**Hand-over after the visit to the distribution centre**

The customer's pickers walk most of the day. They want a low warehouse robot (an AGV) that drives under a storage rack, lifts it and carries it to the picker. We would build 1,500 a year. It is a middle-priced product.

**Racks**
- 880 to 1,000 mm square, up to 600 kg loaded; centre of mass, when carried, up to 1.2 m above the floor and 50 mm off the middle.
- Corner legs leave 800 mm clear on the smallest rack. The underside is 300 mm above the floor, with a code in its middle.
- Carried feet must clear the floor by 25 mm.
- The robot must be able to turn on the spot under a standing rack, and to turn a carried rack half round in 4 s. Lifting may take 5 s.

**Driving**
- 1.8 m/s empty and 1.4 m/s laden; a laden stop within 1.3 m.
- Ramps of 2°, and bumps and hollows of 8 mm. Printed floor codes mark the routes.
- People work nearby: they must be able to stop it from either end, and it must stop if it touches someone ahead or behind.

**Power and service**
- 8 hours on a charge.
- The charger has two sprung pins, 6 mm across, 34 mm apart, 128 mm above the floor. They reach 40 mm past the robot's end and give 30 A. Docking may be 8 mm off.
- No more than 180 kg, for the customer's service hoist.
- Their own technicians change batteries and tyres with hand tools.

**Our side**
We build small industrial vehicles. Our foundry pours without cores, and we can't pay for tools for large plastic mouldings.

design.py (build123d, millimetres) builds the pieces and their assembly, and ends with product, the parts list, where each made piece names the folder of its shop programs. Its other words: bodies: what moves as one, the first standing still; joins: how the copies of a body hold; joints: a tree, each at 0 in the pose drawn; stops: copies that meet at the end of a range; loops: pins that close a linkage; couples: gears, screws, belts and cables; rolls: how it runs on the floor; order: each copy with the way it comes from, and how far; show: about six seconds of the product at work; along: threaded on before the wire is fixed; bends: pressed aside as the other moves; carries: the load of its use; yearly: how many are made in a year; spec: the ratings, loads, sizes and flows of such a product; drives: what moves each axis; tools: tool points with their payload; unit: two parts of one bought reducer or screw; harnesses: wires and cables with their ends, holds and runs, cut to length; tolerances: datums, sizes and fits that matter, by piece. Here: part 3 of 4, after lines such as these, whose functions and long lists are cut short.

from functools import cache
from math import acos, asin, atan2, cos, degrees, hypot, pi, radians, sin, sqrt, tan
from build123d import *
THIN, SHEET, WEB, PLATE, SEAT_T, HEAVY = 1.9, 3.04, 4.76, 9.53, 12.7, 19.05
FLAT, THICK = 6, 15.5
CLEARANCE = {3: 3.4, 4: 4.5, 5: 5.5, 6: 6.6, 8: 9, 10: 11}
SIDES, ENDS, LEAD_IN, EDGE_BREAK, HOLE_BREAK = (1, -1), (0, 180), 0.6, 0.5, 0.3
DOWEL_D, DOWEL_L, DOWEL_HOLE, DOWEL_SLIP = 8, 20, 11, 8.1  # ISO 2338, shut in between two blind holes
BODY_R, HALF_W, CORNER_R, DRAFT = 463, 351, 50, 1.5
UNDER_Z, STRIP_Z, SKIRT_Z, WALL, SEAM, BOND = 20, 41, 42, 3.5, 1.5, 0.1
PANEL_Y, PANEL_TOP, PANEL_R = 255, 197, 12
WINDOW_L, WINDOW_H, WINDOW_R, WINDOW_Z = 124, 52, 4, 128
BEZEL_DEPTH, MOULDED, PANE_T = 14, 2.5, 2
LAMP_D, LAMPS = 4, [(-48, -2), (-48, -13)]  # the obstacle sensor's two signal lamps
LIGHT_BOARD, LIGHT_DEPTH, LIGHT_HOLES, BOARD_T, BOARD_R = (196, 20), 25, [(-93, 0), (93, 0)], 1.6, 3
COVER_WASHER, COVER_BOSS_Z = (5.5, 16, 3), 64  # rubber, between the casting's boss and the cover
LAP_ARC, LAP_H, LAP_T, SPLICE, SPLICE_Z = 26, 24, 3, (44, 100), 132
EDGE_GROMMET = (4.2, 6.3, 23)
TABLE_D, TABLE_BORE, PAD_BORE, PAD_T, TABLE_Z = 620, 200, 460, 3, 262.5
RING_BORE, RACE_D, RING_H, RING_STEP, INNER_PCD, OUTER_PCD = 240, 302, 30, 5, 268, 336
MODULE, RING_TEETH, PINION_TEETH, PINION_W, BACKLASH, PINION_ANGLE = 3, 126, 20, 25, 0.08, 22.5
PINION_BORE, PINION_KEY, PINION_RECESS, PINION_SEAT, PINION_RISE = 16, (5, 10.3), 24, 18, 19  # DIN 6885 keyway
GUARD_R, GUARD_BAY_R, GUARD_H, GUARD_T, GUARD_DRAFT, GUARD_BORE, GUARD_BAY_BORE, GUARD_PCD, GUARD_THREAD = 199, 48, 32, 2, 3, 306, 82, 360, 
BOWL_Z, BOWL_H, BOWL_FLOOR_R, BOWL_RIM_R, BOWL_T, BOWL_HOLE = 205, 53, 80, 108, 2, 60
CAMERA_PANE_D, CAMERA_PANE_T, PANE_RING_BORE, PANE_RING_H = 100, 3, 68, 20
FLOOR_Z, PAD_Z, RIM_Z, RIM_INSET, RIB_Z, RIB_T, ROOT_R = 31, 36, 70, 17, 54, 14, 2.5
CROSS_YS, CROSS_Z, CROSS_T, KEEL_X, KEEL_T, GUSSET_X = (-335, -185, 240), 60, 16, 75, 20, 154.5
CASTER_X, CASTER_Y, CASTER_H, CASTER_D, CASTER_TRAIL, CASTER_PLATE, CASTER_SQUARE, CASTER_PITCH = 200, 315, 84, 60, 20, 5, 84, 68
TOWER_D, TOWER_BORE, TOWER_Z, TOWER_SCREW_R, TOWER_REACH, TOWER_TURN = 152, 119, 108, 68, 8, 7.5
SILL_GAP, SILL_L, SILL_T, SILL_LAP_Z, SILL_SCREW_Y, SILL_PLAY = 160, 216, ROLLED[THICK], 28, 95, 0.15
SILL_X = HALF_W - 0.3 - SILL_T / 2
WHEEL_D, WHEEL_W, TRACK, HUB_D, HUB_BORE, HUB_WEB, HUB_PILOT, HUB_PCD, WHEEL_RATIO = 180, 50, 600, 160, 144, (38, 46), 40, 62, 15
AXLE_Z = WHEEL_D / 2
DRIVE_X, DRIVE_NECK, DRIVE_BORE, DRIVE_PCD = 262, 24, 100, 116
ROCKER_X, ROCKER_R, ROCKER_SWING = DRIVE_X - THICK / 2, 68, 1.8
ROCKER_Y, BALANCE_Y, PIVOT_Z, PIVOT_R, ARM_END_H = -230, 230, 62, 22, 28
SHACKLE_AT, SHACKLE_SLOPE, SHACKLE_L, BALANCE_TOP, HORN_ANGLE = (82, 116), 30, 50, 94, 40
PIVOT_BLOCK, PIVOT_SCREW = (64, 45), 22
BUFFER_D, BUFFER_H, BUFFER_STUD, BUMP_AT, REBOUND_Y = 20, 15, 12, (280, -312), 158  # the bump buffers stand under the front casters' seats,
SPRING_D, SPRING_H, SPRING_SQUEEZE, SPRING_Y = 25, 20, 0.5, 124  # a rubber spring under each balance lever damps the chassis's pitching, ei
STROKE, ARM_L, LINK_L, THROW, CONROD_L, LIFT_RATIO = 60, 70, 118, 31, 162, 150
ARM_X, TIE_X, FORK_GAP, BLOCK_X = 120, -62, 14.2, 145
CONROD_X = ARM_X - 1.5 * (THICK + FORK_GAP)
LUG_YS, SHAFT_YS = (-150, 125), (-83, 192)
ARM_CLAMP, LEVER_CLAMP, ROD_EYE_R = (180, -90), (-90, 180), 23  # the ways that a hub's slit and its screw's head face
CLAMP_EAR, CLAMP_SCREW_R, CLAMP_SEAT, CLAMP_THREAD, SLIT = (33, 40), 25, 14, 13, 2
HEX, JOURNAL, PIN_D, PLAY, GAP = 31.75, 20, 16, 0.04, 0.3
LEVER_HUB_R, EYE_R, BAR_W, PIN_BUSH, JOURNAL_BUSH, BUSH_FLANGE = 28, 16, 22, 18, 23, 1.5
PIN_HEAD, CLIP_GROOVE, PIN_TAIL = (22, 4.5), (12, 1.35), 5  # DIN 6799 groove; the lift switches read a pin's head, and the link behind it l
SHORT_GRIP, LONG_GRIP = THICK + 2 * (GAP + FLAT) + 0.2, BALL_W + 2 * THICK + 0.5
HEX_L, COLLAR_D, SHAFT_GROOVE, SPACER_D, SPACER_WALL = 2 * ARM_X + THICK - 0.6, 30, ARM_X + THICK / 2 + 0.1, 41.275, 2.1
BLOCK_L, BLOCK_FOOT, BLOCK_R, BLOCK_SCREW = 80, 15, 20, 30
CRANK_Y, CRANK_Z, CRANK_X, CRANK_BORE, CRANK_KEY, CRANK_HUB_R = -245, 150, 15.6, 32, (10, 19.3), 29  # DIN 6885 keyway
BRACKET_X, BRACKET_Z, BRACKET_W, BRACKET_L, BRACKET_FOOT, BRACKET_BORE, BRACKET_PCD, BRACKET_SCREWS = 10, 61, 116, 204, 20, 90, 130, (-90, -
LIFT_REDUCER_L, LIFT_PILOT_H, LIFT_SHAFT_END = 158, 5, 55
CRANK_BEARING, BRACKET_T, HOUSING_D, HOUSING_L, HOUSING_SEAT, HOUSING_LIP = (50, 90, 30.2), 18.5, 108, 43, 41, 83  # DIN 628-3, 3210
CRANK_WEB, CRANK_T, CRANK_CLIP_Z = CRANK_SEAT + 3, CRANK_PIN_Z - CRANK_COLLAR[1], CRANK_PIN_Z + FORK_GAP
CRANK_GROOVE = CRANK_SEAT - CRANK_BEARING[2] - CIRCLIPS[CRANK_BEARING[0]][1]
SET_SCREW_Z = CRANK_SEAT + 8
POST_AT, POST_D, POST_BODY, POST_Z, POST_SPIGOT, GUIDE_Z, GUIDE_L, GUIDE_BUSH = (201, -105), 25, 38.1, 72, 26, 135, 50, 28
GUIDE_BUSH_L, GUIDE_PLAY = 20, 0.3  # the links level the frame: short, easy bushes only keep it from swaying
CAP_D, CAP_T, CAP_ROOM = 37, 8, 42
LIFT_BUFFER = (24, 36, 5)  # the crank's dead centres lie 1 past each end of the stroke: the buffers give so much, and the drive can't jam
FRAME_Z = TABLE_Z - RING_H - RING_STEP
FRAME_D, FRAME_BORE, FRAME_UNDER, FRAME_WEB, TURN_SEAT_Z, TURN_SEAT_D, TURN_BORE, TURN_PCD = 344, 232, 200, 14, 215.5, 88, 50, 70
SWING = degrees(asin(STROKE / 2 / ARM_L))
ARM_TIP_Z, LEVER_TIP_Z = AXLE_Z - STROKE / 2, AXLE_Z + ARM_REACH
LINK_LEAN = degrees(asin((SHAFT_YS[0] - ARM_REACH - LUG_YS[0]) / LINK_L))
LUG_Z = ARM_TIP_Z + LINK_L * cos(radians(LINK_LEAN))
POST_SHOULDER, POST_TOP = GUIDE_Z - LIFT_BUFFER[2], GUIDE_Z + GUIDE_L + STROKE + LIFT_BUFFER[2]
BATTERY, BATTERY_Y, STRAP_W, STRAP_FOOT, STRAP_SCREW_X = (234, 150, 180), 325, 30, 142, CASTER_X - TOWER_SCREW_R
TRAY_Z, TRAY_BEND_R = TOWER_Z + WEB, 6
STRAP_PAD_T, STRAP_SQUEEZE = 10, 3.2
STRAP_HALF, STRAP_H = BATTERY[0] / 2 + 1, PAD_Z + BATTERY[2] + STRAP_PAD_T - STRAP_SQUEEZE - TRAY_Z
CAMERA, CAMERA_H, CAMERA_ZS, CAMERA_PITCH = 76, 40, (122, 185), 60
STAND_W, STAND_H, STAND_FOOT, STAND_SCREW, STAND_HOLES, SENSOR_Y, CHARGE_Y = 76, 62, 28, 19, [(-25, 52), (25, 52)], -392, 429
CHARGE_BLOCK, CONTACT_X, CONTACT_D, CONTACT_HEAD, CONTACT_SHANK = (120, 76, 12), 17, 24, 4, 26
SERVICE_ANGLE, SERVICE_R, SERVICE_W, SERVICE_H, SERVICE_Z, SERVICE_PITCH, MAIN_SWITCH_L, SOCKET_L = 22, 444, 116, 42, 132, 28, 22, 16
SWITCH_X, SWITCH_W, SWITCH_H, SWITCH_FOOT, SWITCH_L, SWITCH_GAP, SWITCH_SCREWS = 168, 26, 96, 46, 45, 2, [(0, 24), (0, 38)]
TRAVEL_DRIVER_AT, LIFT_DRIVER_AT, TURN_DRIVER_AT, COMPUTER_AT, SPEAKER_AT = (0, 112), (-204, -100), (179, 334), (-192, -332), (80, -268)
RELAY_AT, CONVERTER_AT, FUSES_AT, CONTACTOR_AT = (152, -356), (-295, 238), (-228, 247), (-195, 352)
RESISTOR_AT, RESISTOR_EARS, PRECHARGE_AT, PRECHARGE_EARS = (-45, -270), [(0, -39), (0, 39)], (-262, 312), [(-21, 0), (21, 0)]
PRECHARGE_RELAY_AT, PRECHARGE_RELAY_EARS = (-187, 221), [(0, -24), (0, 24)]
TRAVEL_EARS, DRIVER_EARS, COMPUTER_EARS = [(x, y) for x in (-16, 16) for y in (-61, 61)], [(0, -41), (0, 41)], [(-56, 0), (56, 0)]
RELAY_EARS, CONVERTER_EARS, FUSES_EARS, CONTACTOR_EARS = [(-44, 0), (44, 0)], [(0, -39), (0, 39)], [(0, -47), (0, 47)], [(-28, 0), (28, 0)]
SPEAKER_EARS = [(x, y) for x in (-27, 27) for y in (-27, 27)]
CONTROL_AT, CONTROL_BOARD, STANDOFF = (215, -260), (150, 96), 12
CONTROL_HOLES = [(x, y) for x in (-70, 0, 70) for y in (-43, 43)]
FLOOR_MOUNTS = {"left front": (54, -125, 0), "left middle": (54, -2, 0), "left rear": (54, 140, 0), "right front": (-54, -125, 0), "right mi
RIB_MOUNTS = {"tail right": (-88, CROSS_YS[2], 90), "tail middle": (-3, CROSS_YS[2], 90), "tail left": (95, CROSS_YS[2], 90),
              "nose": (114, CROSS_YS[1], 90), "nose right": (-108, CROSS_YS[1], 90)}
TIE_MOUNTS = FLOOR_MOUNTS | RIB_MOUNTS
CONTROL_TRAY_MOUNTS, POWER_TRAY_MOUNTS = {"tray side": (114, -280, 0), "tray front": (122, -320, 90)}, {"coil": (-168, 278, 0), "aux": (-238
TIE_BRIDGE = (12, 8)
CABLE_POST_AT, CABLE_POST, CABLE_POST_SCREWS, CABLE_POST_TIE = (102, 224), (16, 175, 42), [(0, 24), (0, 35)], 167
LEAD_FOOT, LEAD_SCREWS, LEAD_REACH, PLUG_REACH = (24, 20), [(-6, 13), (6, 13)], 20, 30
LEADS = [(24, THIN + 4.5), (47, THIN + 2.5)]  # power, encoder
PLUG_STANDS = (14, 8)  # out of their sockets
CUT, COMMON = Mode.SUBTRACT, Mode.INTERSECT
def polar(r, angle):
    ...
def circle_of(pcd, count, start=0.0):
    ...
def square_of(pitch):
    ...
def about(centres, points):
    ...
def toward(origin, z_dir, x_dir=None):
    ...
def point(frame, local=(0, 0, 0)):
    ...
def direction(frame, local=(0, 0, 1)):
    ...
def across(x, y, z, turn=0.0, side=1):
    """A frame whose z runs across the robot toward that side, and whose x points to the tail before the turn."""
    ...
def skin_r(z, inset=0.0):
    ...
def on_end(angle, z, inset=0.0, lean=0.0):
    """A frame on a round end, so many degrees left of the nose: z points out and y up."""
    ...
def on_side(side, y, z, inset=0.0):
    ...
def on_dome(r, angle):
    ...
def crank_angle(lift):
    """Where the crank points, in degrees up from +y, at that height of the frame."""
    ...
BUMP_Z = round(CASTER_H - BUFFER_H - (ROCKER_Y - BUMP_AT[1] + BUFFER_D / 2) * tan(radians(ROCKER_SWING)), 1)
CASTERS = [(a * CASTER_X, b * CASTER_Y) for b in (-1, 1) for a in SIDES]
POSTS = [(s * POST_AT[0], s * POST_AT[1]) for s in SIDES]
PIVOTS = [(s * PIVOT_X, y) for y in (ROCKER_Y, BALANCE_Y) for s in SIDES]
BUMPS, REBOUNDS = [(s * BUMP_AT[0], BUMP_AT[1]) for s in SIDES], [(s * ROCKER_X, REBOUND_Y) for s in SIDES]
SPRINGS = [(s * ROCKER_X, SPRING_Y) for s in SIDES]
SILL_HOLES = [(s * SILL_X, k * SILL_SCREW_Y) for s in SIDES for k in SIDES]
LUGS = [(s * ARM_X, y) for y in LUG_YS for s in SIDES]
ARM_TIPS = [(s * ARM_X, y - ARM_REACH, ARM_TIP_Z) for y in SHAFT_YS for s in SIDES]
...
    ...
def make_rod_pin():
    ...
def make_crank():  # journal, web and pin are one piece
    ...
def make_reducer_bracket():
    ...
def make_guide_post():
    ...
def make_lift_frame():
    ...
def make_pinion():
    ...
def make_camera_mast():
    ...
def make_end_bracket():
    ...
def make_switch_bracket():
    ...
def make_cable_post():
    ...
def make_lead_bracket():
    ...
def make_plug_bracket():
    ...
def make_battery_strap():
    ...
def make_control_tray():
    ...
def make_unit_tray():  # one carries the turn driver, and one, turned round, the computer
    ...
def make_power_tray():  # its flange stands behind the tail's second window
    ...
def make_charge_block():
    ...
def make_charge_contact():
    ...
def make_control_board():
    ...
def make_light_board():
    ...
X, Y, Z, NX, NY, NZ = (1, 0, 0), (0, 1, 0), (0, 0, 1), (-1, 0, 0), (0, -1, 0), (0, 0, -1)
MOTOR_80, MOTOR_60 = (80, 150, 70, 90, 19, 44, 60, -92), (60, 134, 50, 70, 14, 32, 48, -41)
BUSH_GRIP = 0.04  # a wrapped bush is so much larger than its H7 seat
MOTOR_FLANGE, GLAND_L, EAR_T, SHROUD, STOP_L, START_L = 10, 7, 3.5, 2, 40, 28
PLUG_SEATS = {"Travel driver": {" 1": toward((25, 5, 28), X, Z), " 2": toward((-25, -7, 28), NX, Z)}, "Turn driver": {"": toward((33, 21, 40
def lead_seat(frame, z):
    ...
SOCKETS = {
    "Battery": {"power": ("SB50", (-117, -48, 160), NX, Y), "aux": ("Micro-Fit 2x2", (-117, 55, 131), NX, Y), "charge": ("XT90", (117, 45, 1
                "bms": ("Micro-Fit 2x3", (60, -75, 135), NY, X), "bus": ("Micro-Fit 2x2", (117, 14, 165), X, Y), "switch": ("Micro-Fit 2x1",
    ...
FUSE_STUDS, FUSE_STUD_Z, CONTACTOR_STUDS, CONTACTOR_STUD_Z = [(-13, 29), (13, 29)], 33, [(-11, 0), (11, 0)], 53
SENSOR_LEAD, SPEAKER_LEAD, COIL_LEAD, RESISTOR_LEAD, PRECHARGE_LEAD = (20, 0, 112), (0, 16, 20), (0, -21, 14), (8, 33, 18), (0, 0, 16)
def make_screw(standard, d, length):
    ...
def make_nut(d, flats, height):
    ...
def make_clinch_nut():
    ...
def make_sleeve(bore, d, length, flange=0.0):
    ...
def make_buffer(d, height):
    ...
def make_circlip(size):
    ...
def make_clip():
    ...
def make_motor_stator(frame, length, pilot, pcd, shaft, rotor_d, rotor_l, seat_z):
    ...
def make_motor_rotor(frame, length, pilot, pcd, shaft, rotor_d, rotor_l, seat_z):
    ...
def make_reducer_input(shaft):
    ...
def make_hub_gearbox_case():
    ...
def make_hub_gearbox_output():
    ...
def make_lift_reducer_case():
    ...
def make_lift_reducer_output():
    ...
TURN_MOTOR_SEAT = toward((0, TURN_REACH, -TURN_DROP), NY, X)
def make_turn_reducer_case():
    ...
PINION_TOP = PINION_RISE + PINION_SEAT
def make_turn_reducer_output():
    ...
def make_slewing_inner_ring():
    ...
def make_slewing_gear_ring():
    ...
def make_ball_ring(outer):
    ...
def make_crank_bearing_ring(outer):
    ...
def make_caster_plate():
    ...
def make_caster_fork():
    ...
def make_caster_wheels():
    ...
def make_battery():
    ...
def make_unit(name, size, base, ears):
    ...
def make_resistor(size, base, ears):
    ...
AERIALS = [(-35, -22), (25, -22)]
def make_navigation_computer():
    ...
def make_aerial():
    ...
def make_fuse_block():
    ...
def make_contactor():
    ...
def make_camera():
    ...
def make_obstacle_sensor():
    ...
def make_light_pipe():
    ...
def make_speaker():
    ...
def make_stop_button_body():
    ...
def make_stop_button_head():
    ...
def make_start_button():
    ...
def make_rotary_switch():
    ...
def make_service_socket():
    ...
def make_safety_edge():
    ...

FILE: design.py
def make_strap_pad():
    with BuildPart() as pad:
        blocks(100, 25, -STRAP_PAD_T, 0)
    return pad.part


def add_bridge():
    y, top = TIE_BRIDGE
    blocks(9, 10, EAR_T, top, [(0, y)])
    blocks(9, 5.5, EAR_T, top - 1.5, [(0, y)], mode=CUT)


def make_tie_mount():
    with BuildPart() as mount:
        blocks(15, 26, 0, EAR_T, [(0, 6)], 3)
        add_bridge()
        holes(CLEARANCE[4], 0, EAR_T)
    return mount.part


def make_adhesive_mount():
    with BuildPart() as mount:
        blocks(13, 13, 0, EAR_T, [(0, TIE_BRIDGE[0])], 2)
        add_bridge()
    return mount.part


# Places

def spots(frame, points, z, up=True):
    """Places for screws in a frame, their heads to its +z or -z."""
    return [frame * Pos(x, y, z) * Rot(0 if up else 180, 0, 0) for x, y in points]


def copies(part, *groups):
    return [place * part for places in groups for place in places]


def within(frames, *places):
    return [frame * place for frame in frames for place in places]


HERE = Location()
DRIVES = [across(s * DRIVE_X, 0, AXLE_Z, 0, s) for s in SIDES]
WHEELS = [across(s * (TRACK - WHEEL_W) / 2, 0, AXLE_Z, 0, s) for s in SIDES]
LIFT_DRIVE = across(BRACKET_X, CRANK_Y, CRANK_Z)
CRANK = across(CRANK_X, CRANK_Y, CRANK_Z, crank_angle(0) + 180)
TURN_DRIVE = Pos(*PINION_AT, TURN_SEAT_Z)
TURN_OUTPUT = TURN_DRIVE * Rot(0, 0, PINION_ANGLE + 180 / PINION_TEETH)
MOTORS = within(DRIVES, Pos(0, 0, -DRIVE_NECK)) + [LIFT_DRIVE * Pos(0, 0, -LIFT_REDUCER_L), TURN_DRIVE * TURN_MOTOR_SEAT]
BLOCK_PLACES = [across(x, y, AXLE_Z, 90 - 90 * s, s) for x, y, s in BLOCKS]
PIVOT_PLACES = [across(x, y, PIVOT_Z, 90 - 90 * s, s) for x, y, s in PIVOT_BLOCKS]
BOGIES = [across(s * ROCKER_X - THICK / 2, 0, 0) for s in SIDES]
SHAFTS = [across(0, y, AXLE_Z, SWING - 30) for y in SHAFT_YS]
BEYOND_HUB = Pos(0, 0, THICK)
ARMS = [across(s * ARM_X - THICK / 2, y, AXLE_Z, 180 + SWING) for y in SHAFT_YS for s in SIDES]
LEVERS = [across(TIE_X - THICK / 2, y, AXLE_Z, 90 + SWING) for y in SHAFT_YS]
LEVERS += [across(CONROD_X + s * (FORK_GAP + THICK) / 2 - THICK / 2, SHAFT_YS[0], AXLE_Z, 90 + SWING) for s in (-1, 1)]
BESIDE = [Pos(0, 0, s * (THICK / 2 + GAP + FLAT / 2) - FLAT / 2) for s in SIDES]
LINK_PINS = [across(x + s * SHORT_GRIP / 2, y, z, -90, -s) for (x, y, z), s in zip(ARM_TIPS, SIDES * 2)]
LINK_PINS += [across(x + s * SHORT_GRIP / 2, y, LUG_Z, 180 * (y > 0), -s) for (x, y), s in zip(LUGS, SIDES * 2)]
LINK_PINS += [across(TIE_X - SHORT_GRIP / 2, *tip, -90) for tip in LEVER_TIPS]
LINK_PINS += [across(s * (ROCKER_X + SHORT_GRIP / 2), *bores["shackle"], -90, -s) for bores in (ROCKER_BORES, BALANCE_BORES) for s in SIDES]
ROD_EYES = [across(CONROD_X, *eye) for eye in (CRANK_PIN, LEVER_TIPS[0])]
ROD_PIN = across(CONROD_X + LONG_GRIP / 2, *LEVER_TIPS[0], -90, -1)
ROD_CLIPS = [across(CRANK_X + CRANK_CLIP_Z, *CRANK_PIN, -90), ROD_PIN * Pos(0, 0, LONG_GRIP)]
CRANK_BEARING_AT = LIFT_DRIVE * Pos(0, 0, HOUSING_SEAT - CRANK_BEARING[2])
ROD_SLOPE = degrees(atan2(LEVER_TIPS[0][1] - CRANK_PIN[1], LEVER_TIPS[0][0] - CRANK_PIN[0]))
CAPS = spots(HERE, POSTS, POST_TOP)
SWITCHES = [across(ARM_X + SHORT_GRIP / 2 + PIN_HEAD[1] + SWITCH_GAP, SWITCH_Y, ARM_TIP_Z + lift) for lift in (0, STROKE)] + spots(HERE, [FLAG_AT], TABLE_Z - 8 - SWITCH_GAP, False)
SWITCH_NUTS = [across(SWITCH_X + SHEET, SWITCH_Y, ARM_TIP_Z + lift) for lift in (0, STROKE)] + spots(HERE, [FLAG_AT], FRAME_Z)
STANDS = [Pos(0, SENSOR_Y, PAD_Z), Pos(0, CHARGE_Y, PAD_Z) * Rot(0, 0, 180)]

CONTACTS = [toward((s * CONTACT_X, CHARGE_Y + CHARGE_BLOCK[2], WINDOW_Z), NY) for s in SIDES]
MAIN_SWITCH, RELEASE_SWITCH, SERVICE_SOCKET = within([Pos(0, 0, TOWER_Z)], *SERVICE_HOLES)
BEZELS = [on_end(end, WINDOW_Z) for end in (*ENDS, 180 + SERVICE_ANGLE)]  # the rear ones frame the charging contacts and the switches
TURNS = [Rot(0, 0, end) for end in ENDS]
UNITS = {"Battery-1": Pos(0, BATTERY_Y, PAD_Z), "Travel driver-1": Pos(*TRAVEL_DRIVER_AT, PAD_Z),
         "Lift driver-1": Pos(*LIFT_DRIVER_AT, PAD_Z), "Turn driver-1": Pos(*TURN_DRIVER_AT, TRAY_Z), "Braking resistor-1": Pos(*RESISTOR_AT, PAD_Z), "Precharge resistor-1": Pos(*PRECHARGE_AT, TRAY_Z),
         "Navigation computer-1": Pos(*COMPUTER_AT, TRAY_Z), "Safety relay-1": Pos(*RELAY_AT, TRAY_Z), "Fuse block-1": Pos(*FUSES_AT, TRAY_Z),
         "Converter-1": Pos(*CONVERTER_AT, TRAY_Z), "Contactor-1": Pos(*CONTACTOR_AT, TRAY_Z), "Speaker-1": Pos(*SPEAKER_AT, PAD_Z),
         "Precharge relay-1": Pos(*PRECHARGE_RELAY_AT, TRAY_Z), "Camera-1": Pos(0, 0, CAMERA_ZS[0]) * Rot(0, 180, 0), "Camera-2": Pos(0, 0, CAMERA_ZS[1])}
MOUNTS = {name: Pos(x, y, z) * Rot(0, 0, turn) for table, z in ((FLOOR_MOUNTS, FLOOR_Z), (RIB_MOUNTS, CROSS_Z), (CONTROL_TRAY_MOUNTS, TRAY_Z), (POWER_TRAY_MOUNTS, TRAY_Z))
          for name, (x, y, turn) in table.items()}
MOUNTS |= {f"post {hand}": post * toward((0, 0, CABLE_POST_TIE), NY, (0, 0, -s)) for hand, post, s in zip(("left", "right"), CABLE_POSTS, SIDES)}
LEAD_SEATS = [motor * lead_seat(size[0], size[7]) for motor, size in zip(MOTORS, [MOTOR_80] * 3 + [MOTOR_60])]
LEAD_BRACKETS = LEAD_SEATS[:2] + LEAD_SEATS[3:]
PLUG_BRACKETS = [UNITS[f"{driver}-1"] * seat for driver, seats in PLUG_SEATS.items() for seat in seats.values()]
INSIDE = Pos(0, 0, -WALL - BOND) * Rot(180, 0, 90) * Pos(0, -TIE_BRIDGE[0])
COVER_MOUNTS = {f"dome {angle}": on_dome(346, angle) * INSIDE for angle in (-6, 14, 36, 54, 126, 146, 167, 188, 210)} | {f"wall {y}": on_side(1, y, 222) * INSIDE for y in (-100, 0, 100)}
DRIVE_MOUNTS = {"bracket": Pos(BRACKET_X + HEAVY / 2, CRANK_Y - TIE_BRIDGE[0], CRANK_Z + BRACKET_W / 2), "motor": Pos(*point(MOTORS[3], (0, MOTOR_60[0] / 2, -82)))}
ON_CHASSIS = {"Travel driver-1": TRAVEL_EARS, "Lift driver-1": DRIVER_EARS, "Braking resistor-1": RESISTOR_EARS, "Speaker-1": SPEAKER_EARS}
ON_TRAYS = {"Safety relay-1": RELAY_EARS, "Converter-1": CONVERTER_EARS, "Fuse block-1": FUSES_EARS, "Contactor-1": CONTACTOR_EARS,
            "Precharge resistor-1": PRECHARGE_EARS, "Precharge relay-1": PRECHARGE_RELAY_EARS, "Turn driver-1": DRIVER_EARS, "Navigation computer-1": COMPUTER_EARS}

if __name__ == "__main__":
    assembly = Compound(children=[
        make_chassis(),  # Chassis-1
        make_shell(),  # Shell-1
        make_end_panel(),  # End panel-1
        TURNS[1] * make_tail_panel(),  # Tail panel-1
        *copies(make_lap_strip(), within(TURNS, Pos(0, 0, PANEL_TOP - skin_r(PANEL_TOP, WALL) * sin(radians(DRAFT))) * Rot(-DRAFT, 0, 0))),  # Lap strip
        *copies(make_splice_plate(), [on_side(s, k * PANEL_Y, SPLICE_Z, WALL + BOND) for s in SIDES for k in (-1, 1)]),  # Splice plate
        *copies(make_light_lens(), LIGHTS),  # Light lens
        *copies(make_light_board(), within(LIGHTS, Pos(0, 0, -LIGHT_DEPTH - BOARD_T))),  # Light board
        *copies(make_screw("TAPPING", 2.9, 9.5), within(LIGHTS, *spots(HERE, LIGHT_HOLES, -LIGHT_DEPTH - BOARD_T, False))),  # Light screw
        *copies(make_bezel(), BEZELS),  # Bezel
        BEZELS[0] * Pos(0, 0, MOULDED - BEZEL_DEPTH + BOND) * make_sensor_window(),  # Sensor window-1
        *copies(make_light_pipe(), spots(BEZELS[0], LAMPS, MOULDED - BEZEL_DEPTH + BOND + PANE_T)),  # Light pipe
        *copies(make_stop_button_body(), STOPS),  # Stop button body
        *copies(make_stop_button_head(), STOPS),  # Stop button head
        *copies(make_nut(22, 27, 5), within(STOPS, Pos(0, 0, -WALL - 5))),  # Stop button nut
        START * make_start_button(),  # Start button-1
        START * Pos(0, 0, -WALL - 4.15) * make_nut(16, 19, 4),  # Start button nut-1
        *copies(make_screw("ISO7380", 5, 20), COVER_SCREWS),  # Cover screw
        *copies(make_sleeve(*COVER_WASHER), within(COVER_SCREWS, Pos(0, 0, -WALL - COVER_WASHER[2]))),  # Cover washer
        *copies(make_sill(), [across(s * SILL_X - SILL_T / 2, 0, 0) for s in SIDES]),  # Sill
        *copies(make_screw("ISO10642", 5, 16), spots(HERE, SILL_HOLES, UNDER_Z, False)),  # Sill screw
        *copies(make_bumper_rail(), TURNS),  # Bumper rail
        *copies(make_screw("ISO7380", 4, 12), RAIL_SCREWS),  # Rail screw
        *copies(make_sleeve(*EDGE_GROMMET), within(EDGE_LEADS, Rot(180, 0, 0))),  # Edge grommet
        *copies(make_safety_edge(), TURNS),  # Bumper edge
        *copies(make_caster_plate(), spots(HERE, CASTERS, 0)),  # Caster plate
        *copies(make_caster_fork(), spots(HERE, CASTERS, 0)),  # Caster fork
        *copies(make_caster_wheels(), [across(x, y + CASTER_TRAIL, CASTER_D / 2) for x, y in CASTERS]),  # Caster wheels
        *copies(make_screw("ISO4762", 8, 16), spots(HERE, about(CASTERS, square_of(CASTER_PITCH)), CASTER_H - CASTER_PLATE, False)),  # Caster screw
        *copies(make_rocker(), BOGIES),  # Rocker
        *copies(make_balance_lever(), BOGIES),  # Balance lever
        *copies(make_caster_seat(), [Pos(x, y, CASTER_H) * Rot(0, 0, 180 * (x < 0)) for x, y in CASTERS]),  # Caster seat
        *copies(make_shackle(), within([across(s * ROCKER_X, *SHACKLE_AT, SHACKLE_SLOPE) for s in SIDES], *BESIDE)),  # Shackle
        *copies(make_pivot_hub(), [across(s * (ROCKER_X - THICK / 2), y, PIVOT_Z, 0, s) for y in (ROCKER_Y, BALANCE_Y) for s in SIDES]),  # Pivot hub
        *copies(make_rocker_pivot(), [across(*pivot, PIVOT_Z) for pivot in PIVOTS]),  # Rocker pivot
        *copies(make_pivot_block(), PIVOT_PLACES),  # Pivot block
        *copies(make_screw("ISO4762", 8, 60), spots(HERE, PIVOT_HOLES, PAD_Z + PIVOT_BLOCK[1])),  # Pivot screw
        *copies(make_buffer(BUFFER_D, BUFFER_H), spots(HERE, REBOUNDS, PAD_Z), spots(HERE, BUMPS, BUMP_Z)),  # Suspension buffer
        *copies(make_buffer(SPRING_D, SPRING_H), spots(HERE, SPRINGS, PAD_Z)),  # Suspension spring
        *copies(make_post_cap(), CAPS),  # Post cap
        *copies(make_screw("ISO10642", 8, 25), within(CAPS, Pos(0, 0, CAP_T))),  # Cap screw
        *copies(make_hub_gearbox_case(), DRIVES),  # Hub gearbox case
        *copies(make_hub_gearbox_output(), DRIVES),  # Hub gearbox output
        *copies(make_reducer_input(MOTOR_80[4]), MOTORS[:2]),  # Hub gearbox input
        *copies(make_screw("ISO4762", 8, 25), within(DRIVES, *spots(HERE, circle_of(DRIVE_PCD, 8, 22.5), -THICK, False))),  # Gearbox screw
        *copies(make_motor_stator(*MOTOR_80), MOTORS[:3]),  # Motor stator
        *copies(make_motor_rotor(*MOTOR_80), MOTORS[:3]),  # Motor rotor
        *copies(make_screw("ISO4762", 5, 20), *[spots(m, circle_of(size[3], 4, 45), -MOTOR_FLANGE, False) for m, size in zip(MOTORS, [MOTOR_80] * 3 + [MOTOR_60])]),  # Motor screw
        *copies(make_wheel_hub(), WHEELS),  # Wheel hub
        *copies(make_tyre(), WHEELS),  # Tyre
        *copies(make_screw("ISO4762", 5, 20), within(WHEELS, *spots(HERE, circle_of(HUB_PCD, 8), HUB_WEB[1]))),  # Wheel screw
        *copies(make_bearing_block(), BLOCK_PLACES),  # Bearing block
        *copies(make_sleeve(JOURNAL, JOURNAL_BUSH + BUSH_GRIP, 15, 30), BLOCK_PLACES, PIVOT_PLACES),  # Flanged bush
        *copies(make_sleeve(0, DOWEL_D, DOWEL_L), spots(HERE, BLOCK_DOWELS, PAD_Z - DOWEL_L / 2)),  # Block dowel
        *copies(make_screw("ISO4762", 8, 30), spots(HERE, BLOCK_HOLES, PAD_Z + BLOCK_FOOT)),  # Block screw
        *copies(make_lift_shaft(), SHAFTS),  # Lift shaft
        *copies(make_arm_spacer(), within(ARMS[1::2], BEYOND_HUB)),  # Arm spacer
        *copies(make_fork_spacer(), within(LEVERS[2:], BEYOND_HUB)),  # Fork spacer
        LEVERS[0] * BEYOND_HUB * make_front_spacer(),  # Front spacer-1
        LEVERS[1] * BEYOND_HUB * make_rear_spacer(),  # Rear spacer-1
        *copies(make_circlip(COLLAR_D), within(SHAFTS, *[Rot(end, 0, 0) * Pos(0, 0, SHAFT_GROOVE) for end in ENDS])),  # Shaft circlip
        *copies(make_lift_arm(), ARMS),  # Lift arm
        *copies(make_drive_lever(), LEVERS),  # Drive lever
        *copies(make_screw("ISO4762", 6, 25), *[within(hubs, clamp_screw(*clamp) * Pos(0, 0, CLAMP_SEAT)) for hubs, clamp in ((ARMS, ARM_CLAMP), (LEVERS, LEVER_CLAMP))]),  # Clamp screw
        CRANK * toward((CRANK_KEY[1] + 9.7, 0, SET_SCREW_Z), X) * make_screw("ISO4026", 6, 10),  # Set screw-1
        *copies(make_sleeve(PIN_D, PIN_BUSH + BUSH_GRIP, 15), within(ARMS + LEVERS, Pos(ARM_L, 0, THICK / 2 - 7.5)), [across(x - 7.5, y, LUG_Z) for x, y in LUGS],
                *[within(BOGIES, Pos(*bores["shackle"], THICK / 2 - 7.5)) for bores in (ROCKER_BORES, BALANCE_BORES)]),  # Pin bush
        *copies(make_lift_link(), within([across(*tip, 90 + LINK_LEAN) for tip in ARM_TIPS], *BESIDE)),  # Lift link
        *copies(make_tie_bar(), within([across(TIE_X, *LEVER_TIPS[0])], *BESIDE)),  # Tie bar
        *copies(make_link_pin(), LINK_PINS),  # Link pin
        ROD_PIN * make_rod_pin(),  # Rod pin-1
        *copies(make_clip(), within(LINK_PINS, Pos(0, 0, SHORT_GRIP + 0.025)), within(ROD_CLIPS, Pos(0, 0, 0.025))),  # Pin clip
        across(CONROD_X - SEAT_T / 2, *CRANK_PIN, ROD_SLOPE) * make_connecting_rod(),  # Connecting rod-1
        *copies(make_ball_ring(True), ROD_EYES),  # Spherical bearing outer ring
        *copies(make_ball_ring(False), ROD_EYES),  # Spherical bearing inner ring
        CRANK * make_crank(),  # Crank-1
        CRANK_BEARING_AT * make_crank_bearing_ring(True),  # Crank bearing outer ring-1
        CRANK_BEARING_AT * make_crank_bearing_ring(False),  # Crank bearing inner ring-1
        CRANK * Pos(0, 0, CRANK_GROOVE) * make_circlip(CRANK_BEARING[0]),  # Crank circlip-1
        LIFT_DRIVE * make_reducer_bracket(),  # Reducer bracket-1
        *copies(make_screw("ISO4762", 10, 35), spots(HERE, BRACKET_HOLES, BRACKET_Z + BRACKET_FOOT)),  # Bracket screw
        LIFT_DRIVE * make_lift_reducer_case(),  # Lift reducer case-1
        CRANK * Pos(0, 0, BRACKET_X - CRANK_X) * make_lift_reducer_output(),  # Lift reducer output-1
        MOTORS[2] * make_reducer_input(MOTOR_80[4]),  # Lift reducer input-1
        *copies(make_screw("ISO4762", 8, 30), spots(LIFT_DRIVE, circle_of(BRACKET_PCD, 4, 45), -12, False)),  # Lift reducer screw
        *copies(make_guide_post(), spots(HERE, POSTS, POST_Z)),  # Guide post
        *copies(make_screw("ISO4762", 10, 35), spots(HERE, POSTS, FLOOR_Z, False)),  # Post screw
        *copies(make_sleeve(*LIFT_BUFFER), spots(HERE, POSTS, POST_SHOULDER), spots(HERE, POSTS, POST_TOP, False)),  # Lift buffer
        make_lift_frame(),  # Lift frame-1
        *copies(make_sleeve(POST_D, GUIDE_BUSH + BUSH_GRIP, GUIDE_BUSH_L), spots(HERE, POSTS, GUIDE_Z)),  # Guide bush
        Pos(0, 0, FRAME_Z) * make_gear_guard(),  # Gear guard-1
        *copies(make_screw("ISO7380", 4, 12), spots(HERE, GUARD_HOLES, FRAME_Z + GUARD_T)),  # Guard screw
        Pos(0, 0, FRAME_Z) * make_slewing_inner_ring(),  # Slewing inner ring-1
        Pos(0, 0, FRAME_Z + RING_STEP) * make_slewing_gear_ring(),  # Slewing gear ring-1
        *copies(make_sleeve(0, DOWEL_D, DOWEL_L), spots(HERE, RING_DOWELS, FRAME_Z - DOWEL_L / 2)),  # Ring dowel
        *copies(make_screw("ISO4762", 8, 35), spots(HERE, circle_of(INNER_PCD, 8), FRAME_Z + RING_H - 9)),  # Ring screw
        TURN_DRIVE * make_turn_reducer_case(),  # Turn reducer case-1
        TURN_OUTPUT * make_turn_reducer_output(),  # Turn reducer output-1
        MOTORS[3] * make_reducer_input(MOTOR_60[4]),  # Turn reducer input-1
        *copies(make_screw("ISO7380", 5, 20), spots(Pos(PINION_AT), circle_of(TURN_PCD, 4, 45), FRAME_Z)),  # Turn reducer screw
        MOTORS[3] * make_motor_stator(*MOTOR_60),  # Turn motor stator-1
        MOTORS[3] * make_motor_rotor(*MOTOR_60),  # Turn motor rotor-1
        TURN_OUTPUT * Pos(0, 0, PINION_RISE) * make_pinion(),  # Pinion-1
        TURN_DRIVE * Pos(0, 0, PINION_TOP) * make_sleeve(6.6, 22, 2),  # Pinion washer-1
        TURN_DRIVE * Pos(0, 0, PINION_TOP + 2) * make_screw("ISO7380", 6, 16),  # Pinion screw-1
        Pos(0, 0, TABLE_Z) * make_turntable_plate(),  # Turntable plate-1
        Pos(0, 0, TABLE_Z + PLATE) * make_top_pad(),  # Top pad-1
        *copies(make_screw("ISO10642", 8, 25), spots(HERE, circle_of(OUTER_PCD, 8), TABLE_Z + PLATE)),  # Turntable screw
        *copies(make_screw("ISO4762", 8, 8), spots(HERE, [FLAG_AT], TABLE_Z, False)),  # Zero flag screw
        Pos(0, -CAMERA / 2, PAD_Z) * Rot(0, 0, 180) * make_camera_mast(),  # Camera mast-1
        *copies(make_camera(), [UNITS["Camera-1"], UNITS["Camera-2"]]),  # Camera
        *copies(make_screw("ISO4762", 5, 12), [toward((s * CAMERA_PITCH / 2, -CAMERA / 2 - WEB, z), NY) for z in CAMERA_ZS for s in SIDES]),  # Camera screw
        Pos(0, 0, BOWL_Z) * make_camera_bowl(),  # Camera bowl-1
        Pos(0, 0, BOWL_Z + BOWL_T) * make_window_ring(),  # Window ring-1
        Pos(0, 0, BOWL_Z + BOWL_T + PANE_RING_H) * make_camera_window(),  # Camera window-1
        *copies(make_screw("ISO4762", 3, 30), spots(HERE, square_of(CAMERA_PITCH), BOWL_Z + BOWL_T + PANE_RING_H + CAMERA_PANE_T)),  # Bowl screw
        *copies(make_end_bracket(), STANDS),  # End bracket
        STANDS[0] * make_obstacle_sensor(),  # Obstacle sensor-1
        STANDS[1] * Rot(90, 0, 0) * make_charge_block(),  # Charge block-1
        *copies(make_screw("ISO4762", 5, 14), within(STANDS, *within(in_web(STAND_HOLES), Pos(0, 0, SHEET)))),  # End screw
        *copies(make_charge_contact(), CONTACTS),  # Charge contact
        *copies(make_nut(6, 10, 5.2), within(CONTACTS, Pos(0, 0, CHARGE_BLOCK[2])), within(CONTACTS, Pos(0, 0, CHARGE_BLOCK[2] + 6.4))),  # Contact nut
        MAIN_SWITCH * make_rotary_switch(),  # Main switch-1
        *copies(make_nut(16, 19, 4), within([MAIN_SWITCH, RELEASE_SWITCH, SERVICE_SOCKET], Pos(0, 0, -WEB - 4))),  # Main switch nut
        RELEASE_SWITCH * make_rotary_switch(),  # Release switch-1
        SERVICE_SOCKET * make_service_socket(),  # Service socket-1
        *copies(make_cable_post(), CABLE_POSTS),  # Cable post
        *copies(make_lead_bracket(), LEAD_BRACKETS),  # Lead bracket
        *copies(make_plug_bracket(), PLUG_BRACKETS),  # Plug bracket
        *copies(make_screw("ISO7380", 4, 8), within(LEAD_BRACKETS + PLUG_BRACKETS, *spots(HERE, LEAD_SCREWS, THIN))),  # Relief screw
        Pos(SWITCH_X, SWITCH_Y, PAD_Z) * Rot(0, 0, -90) * make_switch_bracket(),  # Switch bracket-1
        *copies(make_sleeve(0, 8, SWITCH_L), SWITCHES),  # Proximity switch
        *copies(make_nut(8, 13, 4), SWITCH_NUTS),  # Switch nut
        *copies(make_screw("ISO4762", 5, 12), spots(HERE, MAST_HOLES + CABLE_POST_FEET, PAD_Z + WEB), spots(HERE, STAND_FEET + SWITCH_FEET, PAD_Z + SHEET)),  # Foot screw
        Pos(0, 0, TOWER_Z) * make_control_tray(),  # Control tray-1
        Pos(0, 0, TOWER_Z) * make_power_tray(),  # Power tray-1
        *copies(make_unit_tray(), within(TURNS, Pos(0, 0, TOWER_Z))),  # Unit tray
        *copies(make_clinch_nut(), spots(HERE, sum(TRAY_NUTS.values(), []), TOWER_Z, False)),  # Tray nut
        *copies(make_screw("ISO10642", 5, 16), spots(HERE, sum(TRAY_SCREWS, []), TRAY_Z)),  # Tray screw
        *copies(make_sleeve(3, 4.2, STANDOFF), spots(Pos(CONTROL_AT), CONTROL_HOLES, TOWER_Z)),  # Standoff
        Pos(*CONTROL_AT, TOWER_Z + STANDOFF) * make_control_board(),  # Control board-1
        *copies(make_screw("ISO7380", 3, 8), spots(Pos(CONTROL_AT), CONTROL_HOLES, TOWER_Z + STANDOFF + BOARD_T)),  # Board screw
        UNITS["Battery-1"] * make_battery(),  # Battery-1
        Pos(0, CASTER_Y, TRAY_Z) * make_battery_strap(),  # Battery strap-1
        Pos(0, CASTER_Y, TRAY_Z + STRAP_H) * make_strap_pad(),  # Strap pad-1
        *copies(make_sleeve(0, DOWEL_D, DOWEL_L), spots(HERE, BATTERY_DOWELS, PAD_Z - DOWEL_L / 2)),  # Battery dowel
        *copies(make_screw("ISO4762", 5, 16), spots(HERE, STRAP_HOLES, TRAY_Z + THIN)),  # Strap screw
        UNITS["Travel driver-1"] * make_unit("Travel driver", (50, 110, 90), (50, 134), TRAVEL_EARS),  # Travel driver-1
        UNITS["Lift driver-1"] * make_unit("Lift driver", (66, 70, 46), (66, 94), DRIVER_EARS),  # Lift driver-1
        UNITS["Turn driver-1"] * make_unit("Turn driver", (66, 70, 46), (66, 94), DRIVER_EARS),  # Turn driver-1
        UNITS["Navigation computer-1"] * make_navigation_computer(),  # Navigation computer-1
        *copies(make_aerial(), spots(UNITS["Navigation computer-1"], AERIALS, 40)),  # Aerial
        UNITS["Safety relay-1"] * make_unit("Safety relay", (76, 48, 40), (100, 48), RELAY_EARS),  # Safety relay-1
        UNITS["Converter-1"] * make_unit("Converter", (58, 66, 36), (58, 90), CONVERTER_EARS),  # Converter-1

        UNITS["Fuse block-1"] * make_fuse_block(),  # Fuse block-1
        UNITS["Contactor-1"] * make_contactor(),  # Contactor-1
        UNITS["Precharge resistor-1"] * make_resistor((32, 16, 16), (52, 16), PRECHARGE_EARS),  # Precharge resistor-1
        UNITS["Precharge relay-1"] * make_unit("Precharge relay", (26, 34, 26), (26, 58), PRECHARGE_RELAY_EARS),  # Precharge relay-1
        UNITS["Braking resistor-1"] * make_resistor((40, 66, 26), (48, 90), RESISTOR_EARS),  # Braking resistor-1
        UNITS["Speaker-1"] * make_speaker(),  # Speaker-1
        *copies(make_screw("ISO7380", 4, 12), *[spots(UNITS[unit], ears, EAR_T) for unit, ears in ON_CHASSIS.items()]),  # Unit screw
        *copies(make_screw("ISO7380", 4, 12), *[spots(UNITS[unit], ears, EAR_T) for unit, ears in ON_TRAYS.items()]),  # Tray unit screw
        *copies(make_tie_mount(), MOUNTS.values()),  # Tie mount
        *copies(make_adhesive_mount(), COVER_MOUNTS.values(), DRIVE_MOUNTS.values()),  # Adhesive mount
        *copies(make_screw("ISO7380", 4, 12), within(list(MOUNTS.values())[len(TIE_MOUNTS):-2], Pos(0, 0, EAR_T))),  # Tray mount screw
        *copies(make_screw("ISO7380", 4, 8), within(list(MOUNTS.values())[-2:], Pos(0, 0, EAR_T))),  # Post mount screw
        *copies(make_screw("ISO7380", 4, 12), within(list(MOUNTS.values())[:len(TIE_MOUNTS)], Pos(0, 0, EAR_T))),  # Tie mount screw
    ])


# Wiring
# Rails
#   The main switch (Main switch) carries the coil of the pack's own contactor: off, it parts all the pack's ports from the cells
#   50.4 V, 50 A fuse: battery, Battery lead, contactor, Contactor link (16 mm2), fuse block; on to the drivers by Travel supply (40 A, AWG8) and Main (lift 20 A, turn 15 A, AWG12)
#     These wires are silicone: 16 mm2 bears 100 A, AWG8 67 A, AWG12 37 A.  The lift driver's chopper and the braking resistor (Main) clamp the common bus
#   50.4 V, 5 A fuse: battery, Auxiliary supply, converter; and through the precharge relay's contact and the resistor to the fuse block
#     The safety relay feeds the precharge relay (Main), which closes for 3 s at most and pulls the contactor in only on a full bus.  After a stop both are open, and the chopper drains the bus
#   Charging, 30 A: contacts, Charge lead, battery
#   24 V, 4 A: converter, Main, control board with its 3 A fuse; on to computer, safety relay, sensors, lights and speaker.  5 V, 1 A and 3.3 V are made on the board
#   24 V, 4 A: converter, Main, safety relay; on to the drivers' logic, which a stop leaves alive, and through the relay's contacts to the four brakes
#   24 V, 1.2 A, to roll the robot by hand: the release switch (Brake release) puts the drivers' logic supply or, with the pack flat, an outside supply at the service socket
#     on the travel driver's release input, which feeds both wheel brakes through diodes.  Its second pole lies in the tail edge's loop, so the drives stay cut until it is turned back
# Motors, brakes and absolute encoders, each by its own pair of leads
#   wheels: travel driver, channels 1 and 2.  Lift: lift driver.  Turntable: turn driver, which also reads the zero switch (Turntable zero)
#   The drivers and the battery hang on CAN 1 (Main, Turn bus); the navigation computer on CAN 2 (Nose), and it feeds both cameras (Cameras)
# Inputs and outputs
#   stop buttons (Cover, two channels) and safety edges (Nose edge, Tail edge): safety relay, stop category 1.  Its instant contact (QUICK STOP) makes every driver ramp down,
#     the wheels at 1.2 m/s2 into pack and chopper.  After 2 s, with no software, its delayed contacts open both torque-off channels (STO A, STO B) and the brakes' supply
#     (Main, Turn enable) and drop the contactor: the brakes close on standing motors.  The start button resets it only if the contactor's mirror contact has closed (Main)
#   control board: start button and lights (Cover), lift switches (Lift down, Lift up), obstacle sensor (Nose), speaker (Main), safety relay (Relay control)

# The control board's sockets: series, place, and the net on each pin
BOARD_PLUGS = {
    "inlet": ("Micro-Fit", (-66, 31), ["VIN", "GND"]),
    "travel bus": ("Micro-Fit", (-66, 14), ["CAN1_H", "CAN1_L", "GND", None]),
    "lift bus": ("Micro-Fit", (-66, -3), ["CAN1_H", "CAN1_L", "GND", None]),
    "battery bus": ("Micro-Fit", (-66, -22), ["CAN1_H", "CAN1_L", "GND", "WAKE", None, None]),
    "link": ("XH", (-45, -39), ["+24V", "GND", "CAN2_H", "CAN2_L", None, None]),
    "obstacle": ("XH", (-20, -39), ["+24V", "GND", "FAR", "NEAR"]),
    "relay": ("XH", (18, -39), ["+24V", "GND", "SAFE", "RUN", "START"]),
    "start": ("PH", (48, -39), ["+24V", "START", "WAKE", "GND"]),
    "lights": ("Micro-Fit", (66, -12), ["+24V"] * 4 + ["FRONT_LIGHTS"] * 2 + ["REAR_LIGHTS"] * 2),
    "speaker": ("XH", (52, 39), ["+24V", "SOUND"]),
    "lift up": ("XH", (16, 39), ["+24V", "GND", "LIFT_UP"]),
    "lift down": ("XH", (-16, 39), ["+24V", "GND", "LIFT_DOWN"]),
}


def board_ref(plug):
    return f"J{list(BOARD_PLUGS).index(plug) + 1}"


def on_board(plug, **more):
    return {"board": "Control board-1", "ref": board_ref(plug), **more}


def end(copy, by, frame, at, out, row=None, **more):
    return {"on": copy, "by": by, "at": point(frame, at), "out": direction(frame, out), **({"row": direction(frame, row)} if row else {}), **more}


def socket(copy, name, **more):
    kind, at, out, row = SOCKETS[copy[:-2]][name]
    return end(copy, kind, UNITS[copy], [a + SHROUD * b for a, b in zip(at, out)], out, row, **more)


def stud(copy, place, z, angle):
    return end(copy, "ring M5", UNITS[copy], (*place, z), (*polar(1, angle), 0), Z)


MOUNT_COPY = {name: f"{piece}-{k}" for piece, table in (("Tie mount", MOUNTS), ("Adhesive mount", COVER_MOUNTS | DRIVE_MOUNTS)) for k, name in enumerate(table, 1)}


def ties(bundles, aside=0.0, suffix=""):
    """Cable ties on the mounts of those names, round bundles so thick; two bundles on one mount lie aside of its middle."""
    frames, (y, top) = MOUNTS | COVER_MOUNTS | DRIVE_MOUNTS, TIE_BRIDGE
    return {name + suffix: {"tie": MOUNT_COPY[name], "at": point(frames[name], (aside, y, top + d / 2)), "along": direction(frames[name], Y)} for name, d in bundles.items()}


def covered(cover, *via):
    return {"via": list(via), "cover": cover}


def pair(net, a, b, size, amps, minus="0V"):
    return [[net, f"{a}.1", f"{b}.1", f"{size} red", amps], [minus, f"{a}.2", f"{b}.2", f"{size} black", amps]]


def cable(kind, a, b, nets, amps=0.05):
    colours = ("brown", "blue", "black", "white", "grey", "pink", "violet", "orange")
    return {"kind": kind, "from": a, "to": b, "cores": [[net, str(k), str(k), colours[k - 1], amps] for k, net in enumerate(nets, 1) if net]}


def enable(a, b, brake_amps):
    """From the safety relay to a driver: its logic supply, both torque-off channels, the brakes' supply and the order to stop."""
    nets = (("DRIVE 24V", "red", 0.3), ("DRIVE 0V", "black", brake_amps + 0.3), ("STO A", "yellow", 0.02), ("STO B", "orange", 0.02), ("BRAKE 24V", "violet", brake_amps),
            ("QUICK STOP", "white", 0.02))
    return [[net, f"{a}.{k}", f"{b}.{k}", f"AWG22 {colour}", amps] for k, (net, colour, amps) in enumerate(nets, 1)]


def lead(name, after, a, b, via, cover=None, **more):
    """A harness from end a to end b."""
    return {"name": name, "after": after, "ends": {"a": a, "b": b}, "runs": [covered(cover, "a", *via, "b") if cover else ["a", *via, "b"]], **more}


def lead_ties(k, j):
    """The ties of a power (0) or encoder (1) lead on both sides of its joint."""
    return {name: {"tie": f"{piece}-{k}", "at": point(frames[k - 1], (*LEADS[j], reach)), "along": direction(frames[k - 1])}
            for name, piece, frames, reach in (("motor tie", "Lead bracket", LEAD_BRACKETS, LEAD_REACH), ("plug tie", "Plug bracket", PLUG_BRACKETS, PLUG_REACH))} if k else {}


def tied(j, *loop):
    return [LEAD_REACH - GLAND_L, "motor tie", *loop, "plug tie", PLUG_REACH - SHROUD - PLUG_STANDS[j]]


def motor_leads(name, after, stator, seat, motor, driver, channel, power_via, encoder_via, brackets=None):
    glands = [end(stator, "lead", seat, (*at, GLAND_L), Z) for at in LEADS]
    size, amps = ("2.5 mm2", 19.5) if motor == MOTOR_80 else ("1.5 mm2", 10.5)
    wires = [(net, f"{size} silicone {colour}", amps) for net, colour in (("U", "red"), ("V", "white"), ("W", "blue"))]
    wires += [(net, f"AWG16 silicone {colour}", 0.6) for net, colour in (("BRAKE+", "yellow"), ("BRAKE-", "grey"))]
    tracks = [f"{name} {net}" for net in ("5V", "0V", "CLOCK+", "CLOCK-", "DATA+", "DATA-")]
    return [lead(f"{name} motor", after, glands[0], socket(driver, f"motor{channel}", keyed="side"), power_via, "braid", holds=lead_ties(brackets, 0),
                 wires=[[f"{name} {net}", f"a.{k}", f"b.{k}", kind, load] for k, (net, kind, load) in enumerate(wires, 1)]),
            lead(f"{name} encoder", after, glands[1], socket(driver, f"encoder{channel}", keyed="side"), encoder_via, holds=lead_ties(brackets, 1),
                 cables=[cable("6x0.14 screened robot cable", "a", "b", tracks)])]


def switch_tail(k):
    return end(f"Proximity switch-{k}", "lead", SWITCHES[k - 1], (0, 0, SWITCH_L), Z)


def edge_tail(k):
    return end(f"Bumper edge-{k}", "lead", EDGE_LEADS[k - 1], (0, 0, 2.6), NZ)


EDGE_PLUG_AT = (-146, 354, TRAY_Z + 4)  # an inline pair that only lies on the tray, held by its tied lead
NETS = {plug: nets for plug, (_, _, nets) in BOARD_PLUGS.items()}
BUS_CABLE, SENSOR_CABLE, WIRED, LIFTING = "3x0.14 screened twisted CAN cable", "3x0.14 robot cable", "Bumper edge-2", "Pin clip-5"
HARNESSES = [
    {"name": "Main", "after": WIRED,
     "ends": {**{f"{k} fuse": socket("Fuse block-1", k, keyed="label") for k in ("lift", "turn")},
              **{k: socket(f"{k.title()} driver-1", "supply") for k in ("lift", "turn")},
              **{f"{k} node": socket(f"{k.title()} driver-1", "bus") for k in ("travel", "lift")},
              **{f"{k} enable": socket(f"{k.title()} driver-1", "enable", keyed="coding pin") for k in ("travel", "lift")},
              **{f"{k} port": socket("Safety relay-1", k, keyed="coding pin") for k in ("travel", "lift")},
              **{plug: on_board(plug, keyed="label") for plug in ("inlet", "travel bus", "lift bus", "battery bus", "speaker")},
              "edge": end("Power tray-1", "JST SM 2", HERE, EDGE_PLUG_AT, Y, X, mates="Tail edge.b"),
              "converter": socket("Converter-1", "out", keyed="colour"), "bms": socket("Battery-1", "bms"), "field": socket("Safety relay-1", "field"),
              "contactor": end("Contactor-1", "lead", UNITS["Contactor-1"], COIL_LEAD, NY), "horn": end("Speaker-1", "lead", UNITS["Speaker-1"], SPEAKER_LEAD, Y),
              "precharge": socket("Precharge relay-1", "coil", keyed="colour"), "release": end("Release switch-1", "solder", RELEASE_SWITCH, (0, -4, -MAIN_SWITCH_L), NZ, X, pitch=4),
              "chopper": socket("Lift driver-1", "resistor"), "resistor": end("Braking resistor-1", "lead", UNITS["Braking resistor-1"], RESISTOR_LEAD, Y)},
     "holds": {**ties({"left front": 11, "left middle": 11, "left rear": 9, "right front": 8, "right middle": 8, "right rear": 8, "tail right": 13, "tail middle": 10, "tail left": 8,
                       "nose": 14, "tray side": 8, "coil": 5}),
               **ties({"nose right": 9}, 4.5), **ties({"nose right": 7}, -4.5, " signals"),
               "power fan": {"at": [-152, 236, 128], "along": list(Z)}, "board fan": {"at": [149, -184, 124], "along": list(Z)}},
     "runs": [["lift fuse", 125, [-188, 232, 186], "power fan"], ["turn fuse", 130, [-188, 246, 188], "power fan"],
              ["converter", 200, [-270, 196, 174], [-190, 196, 166], "power fan"], ["coil", 90, [-158, 256, 152], "power fan"], ["contactor", 55, "coil"],
              ["edge", 95, "coil"], ["precharge", 60, "coil"], ["release", 110, [-156, 345, 128], "coil"],
              covered("braid", "power fan", 90, [-138, 239, 90], "tail right"),
              covered("braid", "tail right", 140, [-48, 222, 58], [-46, 190, 42], "right rear", 125, "right middle", 146, "right front", 125, [-62, -165, 60], "nose right"),
              ["nose right", 140, [-170, -165, 122], "lift"], ["nose right", 155, [-190, -165, 120], "chopper"], ["resistor", 125, [-55, -198, 76], "nose right"],
              covered("braid", "tail right", 90, "tail middle", 105, "tail left", 140, [135, 240, 90], [152, 250, 124], "turn"),
              covered("braid", "tail middle", 140, [42, 216, 56], "left rear", 150, "left middle", 124, "left front", 115, [58, -165, 62], "nose", 80, [136, -185, 88], "board fan"),
              ["left rear", 205, [62, 218, 74], [62, 218, 110], [60, 208, 145], "bms"],
              ["left middle", 215, [55, 50, 76], [48, 60, 140], [26, 80, 168], "travel node"], ["left middle", 190, [48, 44, 76], [34, 48, 140], [14, 60, 160], "travel enable"],
              ["horn", 95, [70, -205, 70], "nose"], ["board fan", 170, [180, -186, 160], [245, -200, 160], "speaker"],
              covered("braid", "nose", 250, [58, -168, 92], [20, -160, 100], [-40, -172, 94], "nose right signals"),
              ["nose right signals", 210, [-195, -165, 125], [-214, -125, 138], "lift node"], ["nose right signals", 200, [-172, -165, 135], [-186, -120, 138], "lift enable"],
              ["board fan", 90, [149, -208, 163], "inlet"], ["board fan", 125, [154, -215, 174], "travel bus"], ["board fan", 150, [149, -224, 184], "lift bus"],
              ["board fan", 180, [144, -233, 192], "battery bus"], ["board fan", 120, [126, -206, 152], "tray side", 120, [114, -308, 158], [124, -330, 182], "field"],
              ["tray side", 115, [90, -320, 142], [84, -346, 144], "travel port"], ["tray side", 125, [84, -312, 112], [80, -346, 122], "lift port"]],
     "wires": [*pair("LIFT 48V", "lift fuse", "lift", "AWG12 silicone", 18), *pair("TURN 48V", "turn fuse", "turn", "AWG12 silicone", 10),
               *pair("CHOPPER+", "chopper", "resistor", "1.5 mm2 silicone", 4.5, "CHOPPER-"),
               *pair("VIN", "converter", "inlet", "AWG20", 1.6, "GND"), *pair("+24V", "speaker", "horn", "AWG24", 0.1, "SOUND"),
               *[[net, f"field.{k}", far, kind, amps] for k, (net, far, kind, amps) in enumerate((
                   ("TAIL LOOP", "release.1", "AWG24 red", 0.01), ("TAIL EDGE B", "edge.2", "AWG24 black", 0.01),
                   ("POWER ON+", "precharge.1", "AWG24 orange", 0.3), ("POWER ON-", "precharge.2", "AWG24 blue", 0.3),
                   ("MIRROR A", "contactor.3", "AWG24 white", 0.01), ("MIRROR B", "contactor.4", "AWG24 grey", 0.01),
                   ("DRIVE 24V", "converter.3", "AWG20 red", 2.9), ("DRIVE 0V", "converter.4", "AWG20 black", 2.9)), 1)],
               ["TAIL EDGE A", "release.2", "edge.1", "AWG24 red", 0.01], ["COIL+", "precharge.3", "contactor.1", "AWG24 orange", 0.25], ["COIL-", "precharge.4", "contactor.2", "AWG24 blue", 0.25],
               *enable("travel port", "travel enable", 1.8), *enable("lift port", "lift enable", 0.6)],
     "cables": [*[cable(BUS_CABLE, f"{k} bus", f"{k} node", NETS[f"{k} bus"]) for k in ("travel", "lift")],
                cable("4x0.14 screened twisted CAN cable", "battery bus", "bms", NETS["battery bus"])]},
    lead("Travel supply", WIRED, socket("Fuse block-1", "travel"), socket("Travel driver-1", "supply"), [170, [-190, 218, 204], "post right", 165, [-24, 205, 190], [-10, 165, 180]],
         holds=ties({"post right": 11}), wires=pair("TRAVEL 48V", "a", "b", "AWG8 silicone", 35)),
    lead("Turn enable", WIRED, socket("Travel driver-1", "enable out", keyed="coding pin"), socket("Turn driver-1", "enable"), [155, [20, 195, 180], "post left", 150, [140, 262, 205], [158, 300, 200]], "sleeve",
         holds=ties({"post left": 5}), wires=enable("a", "b", 0.6)),
    {"name": "Battery lead", "after": WIRED,
     "ends": {"battery": socket("Battery-1", "power"), "plus": stud("Contactor-1", CONTACTOR_STUDS[1], CONTACTOR_STUD_Z, -90), "minus": stud("Fuse block-1", FUSE_STUDS[1], FUSE_STUD_Z, 0)},
     "runs": [["battery", 88, "plus"], ["battery", 89, "minus"]],
     "wires": [["BATTERY+", "battery.1", "plus.1", "16 mm2 silicone red", 45], ["0V", "battery.2", "minus.1", "16 mm2 silicone black", 45]]},
    lead("Contactor link", WIRED, stud("Contactor-1", CONTACTOR_STUDS[0], CONTACTOR_STUD_Z, -115), stud("Fuse block-1", FUSE_STUDS[0], FUSE_STUD_Z, 65), [68],
         wires=[["SWITCHED+", "a.1", "b.1", "16 mm2 silicone red", 45]]),
    {"name": "Auxiliary supply", "after": WIRED,
     "ends": {"battery": socket("Battery-1", "aux", keyed="colour"), "converter": socket("Converter-1", "in", keyed="colour"), "bus": socket("Fuse block-1", "precharge", keyed="colour"),
              "resistor": end("Precharge resistor-1", "lead", UNITS["Precharge resistor-1"], PRECHARGE_LEAD, Z), "relay": socket("Precharge relay-1", "contact", keyed="colour")},
     "holds": ties({"aux": 5}),
     "runs": [covered("sleeve", "battery", 145, [-190, 382, 162], [-230, 378, 138], "aux"), ["aux", 150, [-280, 326, 150], [-294, 285, 172], "converter"], ["aux", 80, [-250, 326, 148], "resistor"],
              ["resistor", 110, [-262, 290, 170], "bus"], ["aux", 135, [-225, 316, 122], [-196, 295, 122], "relay"]],
     "wires": [*pair("AUX 48V", "battery", "converter", "AWG20", 2.5), ["AUX 48V", "battery.3", "relay.1", "AWG20 red", 0.5],
               ["SWITCHED AUX", "relay.2", "resistor.1", "AWG20 brown", 0.5], ["PRECHARGE", "resistor.2", "bus.1", "AWG20 orange", 0.5]]},
    lead("Main switch", WIRED, end("Main switch-1", "solder", MAIN_SWITCH, (0, 0, -MAIN_SWITCH_L), NZ, X, pitch=5), socket("Battery-1", "switch"), [100, [-126, 394, 148], [-112, 414, 164], [-90, 424, 170]],
         wires=pair("PACK COIL A", "a", "b", "AWG22", 0.2, "PACK COIL B")),
    {"name": "Charge lead", "after": "Contact nut-2",
     "ends": {"battery": socket("Battery-1", "charge", after=WIRED),
              **{pole: end(f"Charge contact-{k}", "ring M6", HERE, (s * CONTACT_X, CHARGE_Y - 5.2, WINDOW_Z), Z, NY) for pole, k, s in (("plus", 1, 1), ("minus", 2, -1))}},
     "holds": {"fork": {"at": [88, 414, 178], "along": list(X)}},
     "runs": [["battery", 120, [160, 392, 170], "fork"], ["fork", 95, "plus"], ["fork", 145, [0, 420, 180], "minus"]],
     "wires": [["CHARGE+", "battery.1", "plus.1", "6 mm2 silicone red", 30], ["CHARGE-", "battery.2", "minus.1", "6 mm2 silicone black", 30]]},
    lead("Nose edge", WIRED, edge_tail(1), socket("Safety relay-1", "edge", fitted_in_place=True), [225, [91, -426, 38], [104, -408, 100], [116, -390, 178]], "sleeve",
         wires=pair("NOSE EDGE A", "a", "b", "AWG24", 0.01, "NOSE EDGE B")),
    lead("Tail edge", WIRED, edge_tail(2), end("Power tray-1", "JST SM 2", HERE, EDGE_PLUG_AT, NY, X, mates="Main.edge", fitted_in_place=True),
         [220, [-91, 426, 38], [-98, 412, 90], [-112, 408, 120], [-135, 392, 117]], "sleeve", wires=pair("TAIL EDGE A", "a", "b", "AWG24", 0.01, "TAIL EDGE B")),
    {"name": "Brake release", "after": WIRED,
     "ends": {"switch": end("Release switch-1", "solder", RELEASE_SWITCH, (0, 4, -MAIN_SWITCH_L), NZ, X, pitch=4),
              "socket": end("Service socket-1", "solder", SERVICE_SOCKET, (0, 0, -SOCKET_L), NZ, X, pitch=6), "driver": socket("Travel driver-1", "release")},
     "holds": {**ties({"service": 4}), **ties({"post right": 4}, -8)},
     "runs": [["switch", 105, "service"], ["socket", 125, [-168, 366, 138], "service"],
              covered("sleeve", "service", 140, [-140, 258, 135], [-125, 240, 180], "post right", 140, [-40, 215, 175], [-22, 180, 152], "driver")],
     "wires": [["DRIVE 24V", "driver.1", "switch.1", "AWG22 red", 1.2], ["RELEASE", "switch.2", "driver.3", "AWG22 violet", 1.2],
               ["SERVICE 24V", "socket.1", "switch.3", "AWG22 orange", 1.2], ["DRIVE 0V", "socket.2", "driver.2", "AWG22 black", 1.2]]},
    lead("Turn bus", WIRED, socket("Battery-1", "bus"), socket("Turn driver-1", "bus"), [65], cables=[cable(BUS_CABLE, "a", "b", NETS["lift bus"])]),
    *[harness for name, k in (("Left", 1), ("Right", 2))
      for harness in motor_leads(name, WIRED, f"Motor stator-{k}", LEAD_SEATS[k - 1], MOTOR_80, "Travel driver-1", f" {k}", tied(0, 100), tied(1, 82), k)],
    *motor_leads("Lift", WIRED, "Motor stator-3", LEAD_SEATS[2], MOTOR_80, "Lift driver-1", "", [190, [-235, -120, 165]], [175, [-265, -120, 150]]),
    *motor_leads("Turn", LIFTING, "Turn motor stator-1", LEAD_SEATS[3], MOTOR_60, "Turn driver-1", "", tied(0, 230, [324, 266, 146]), tied(1, 175, [310, 266, 146]), 3),
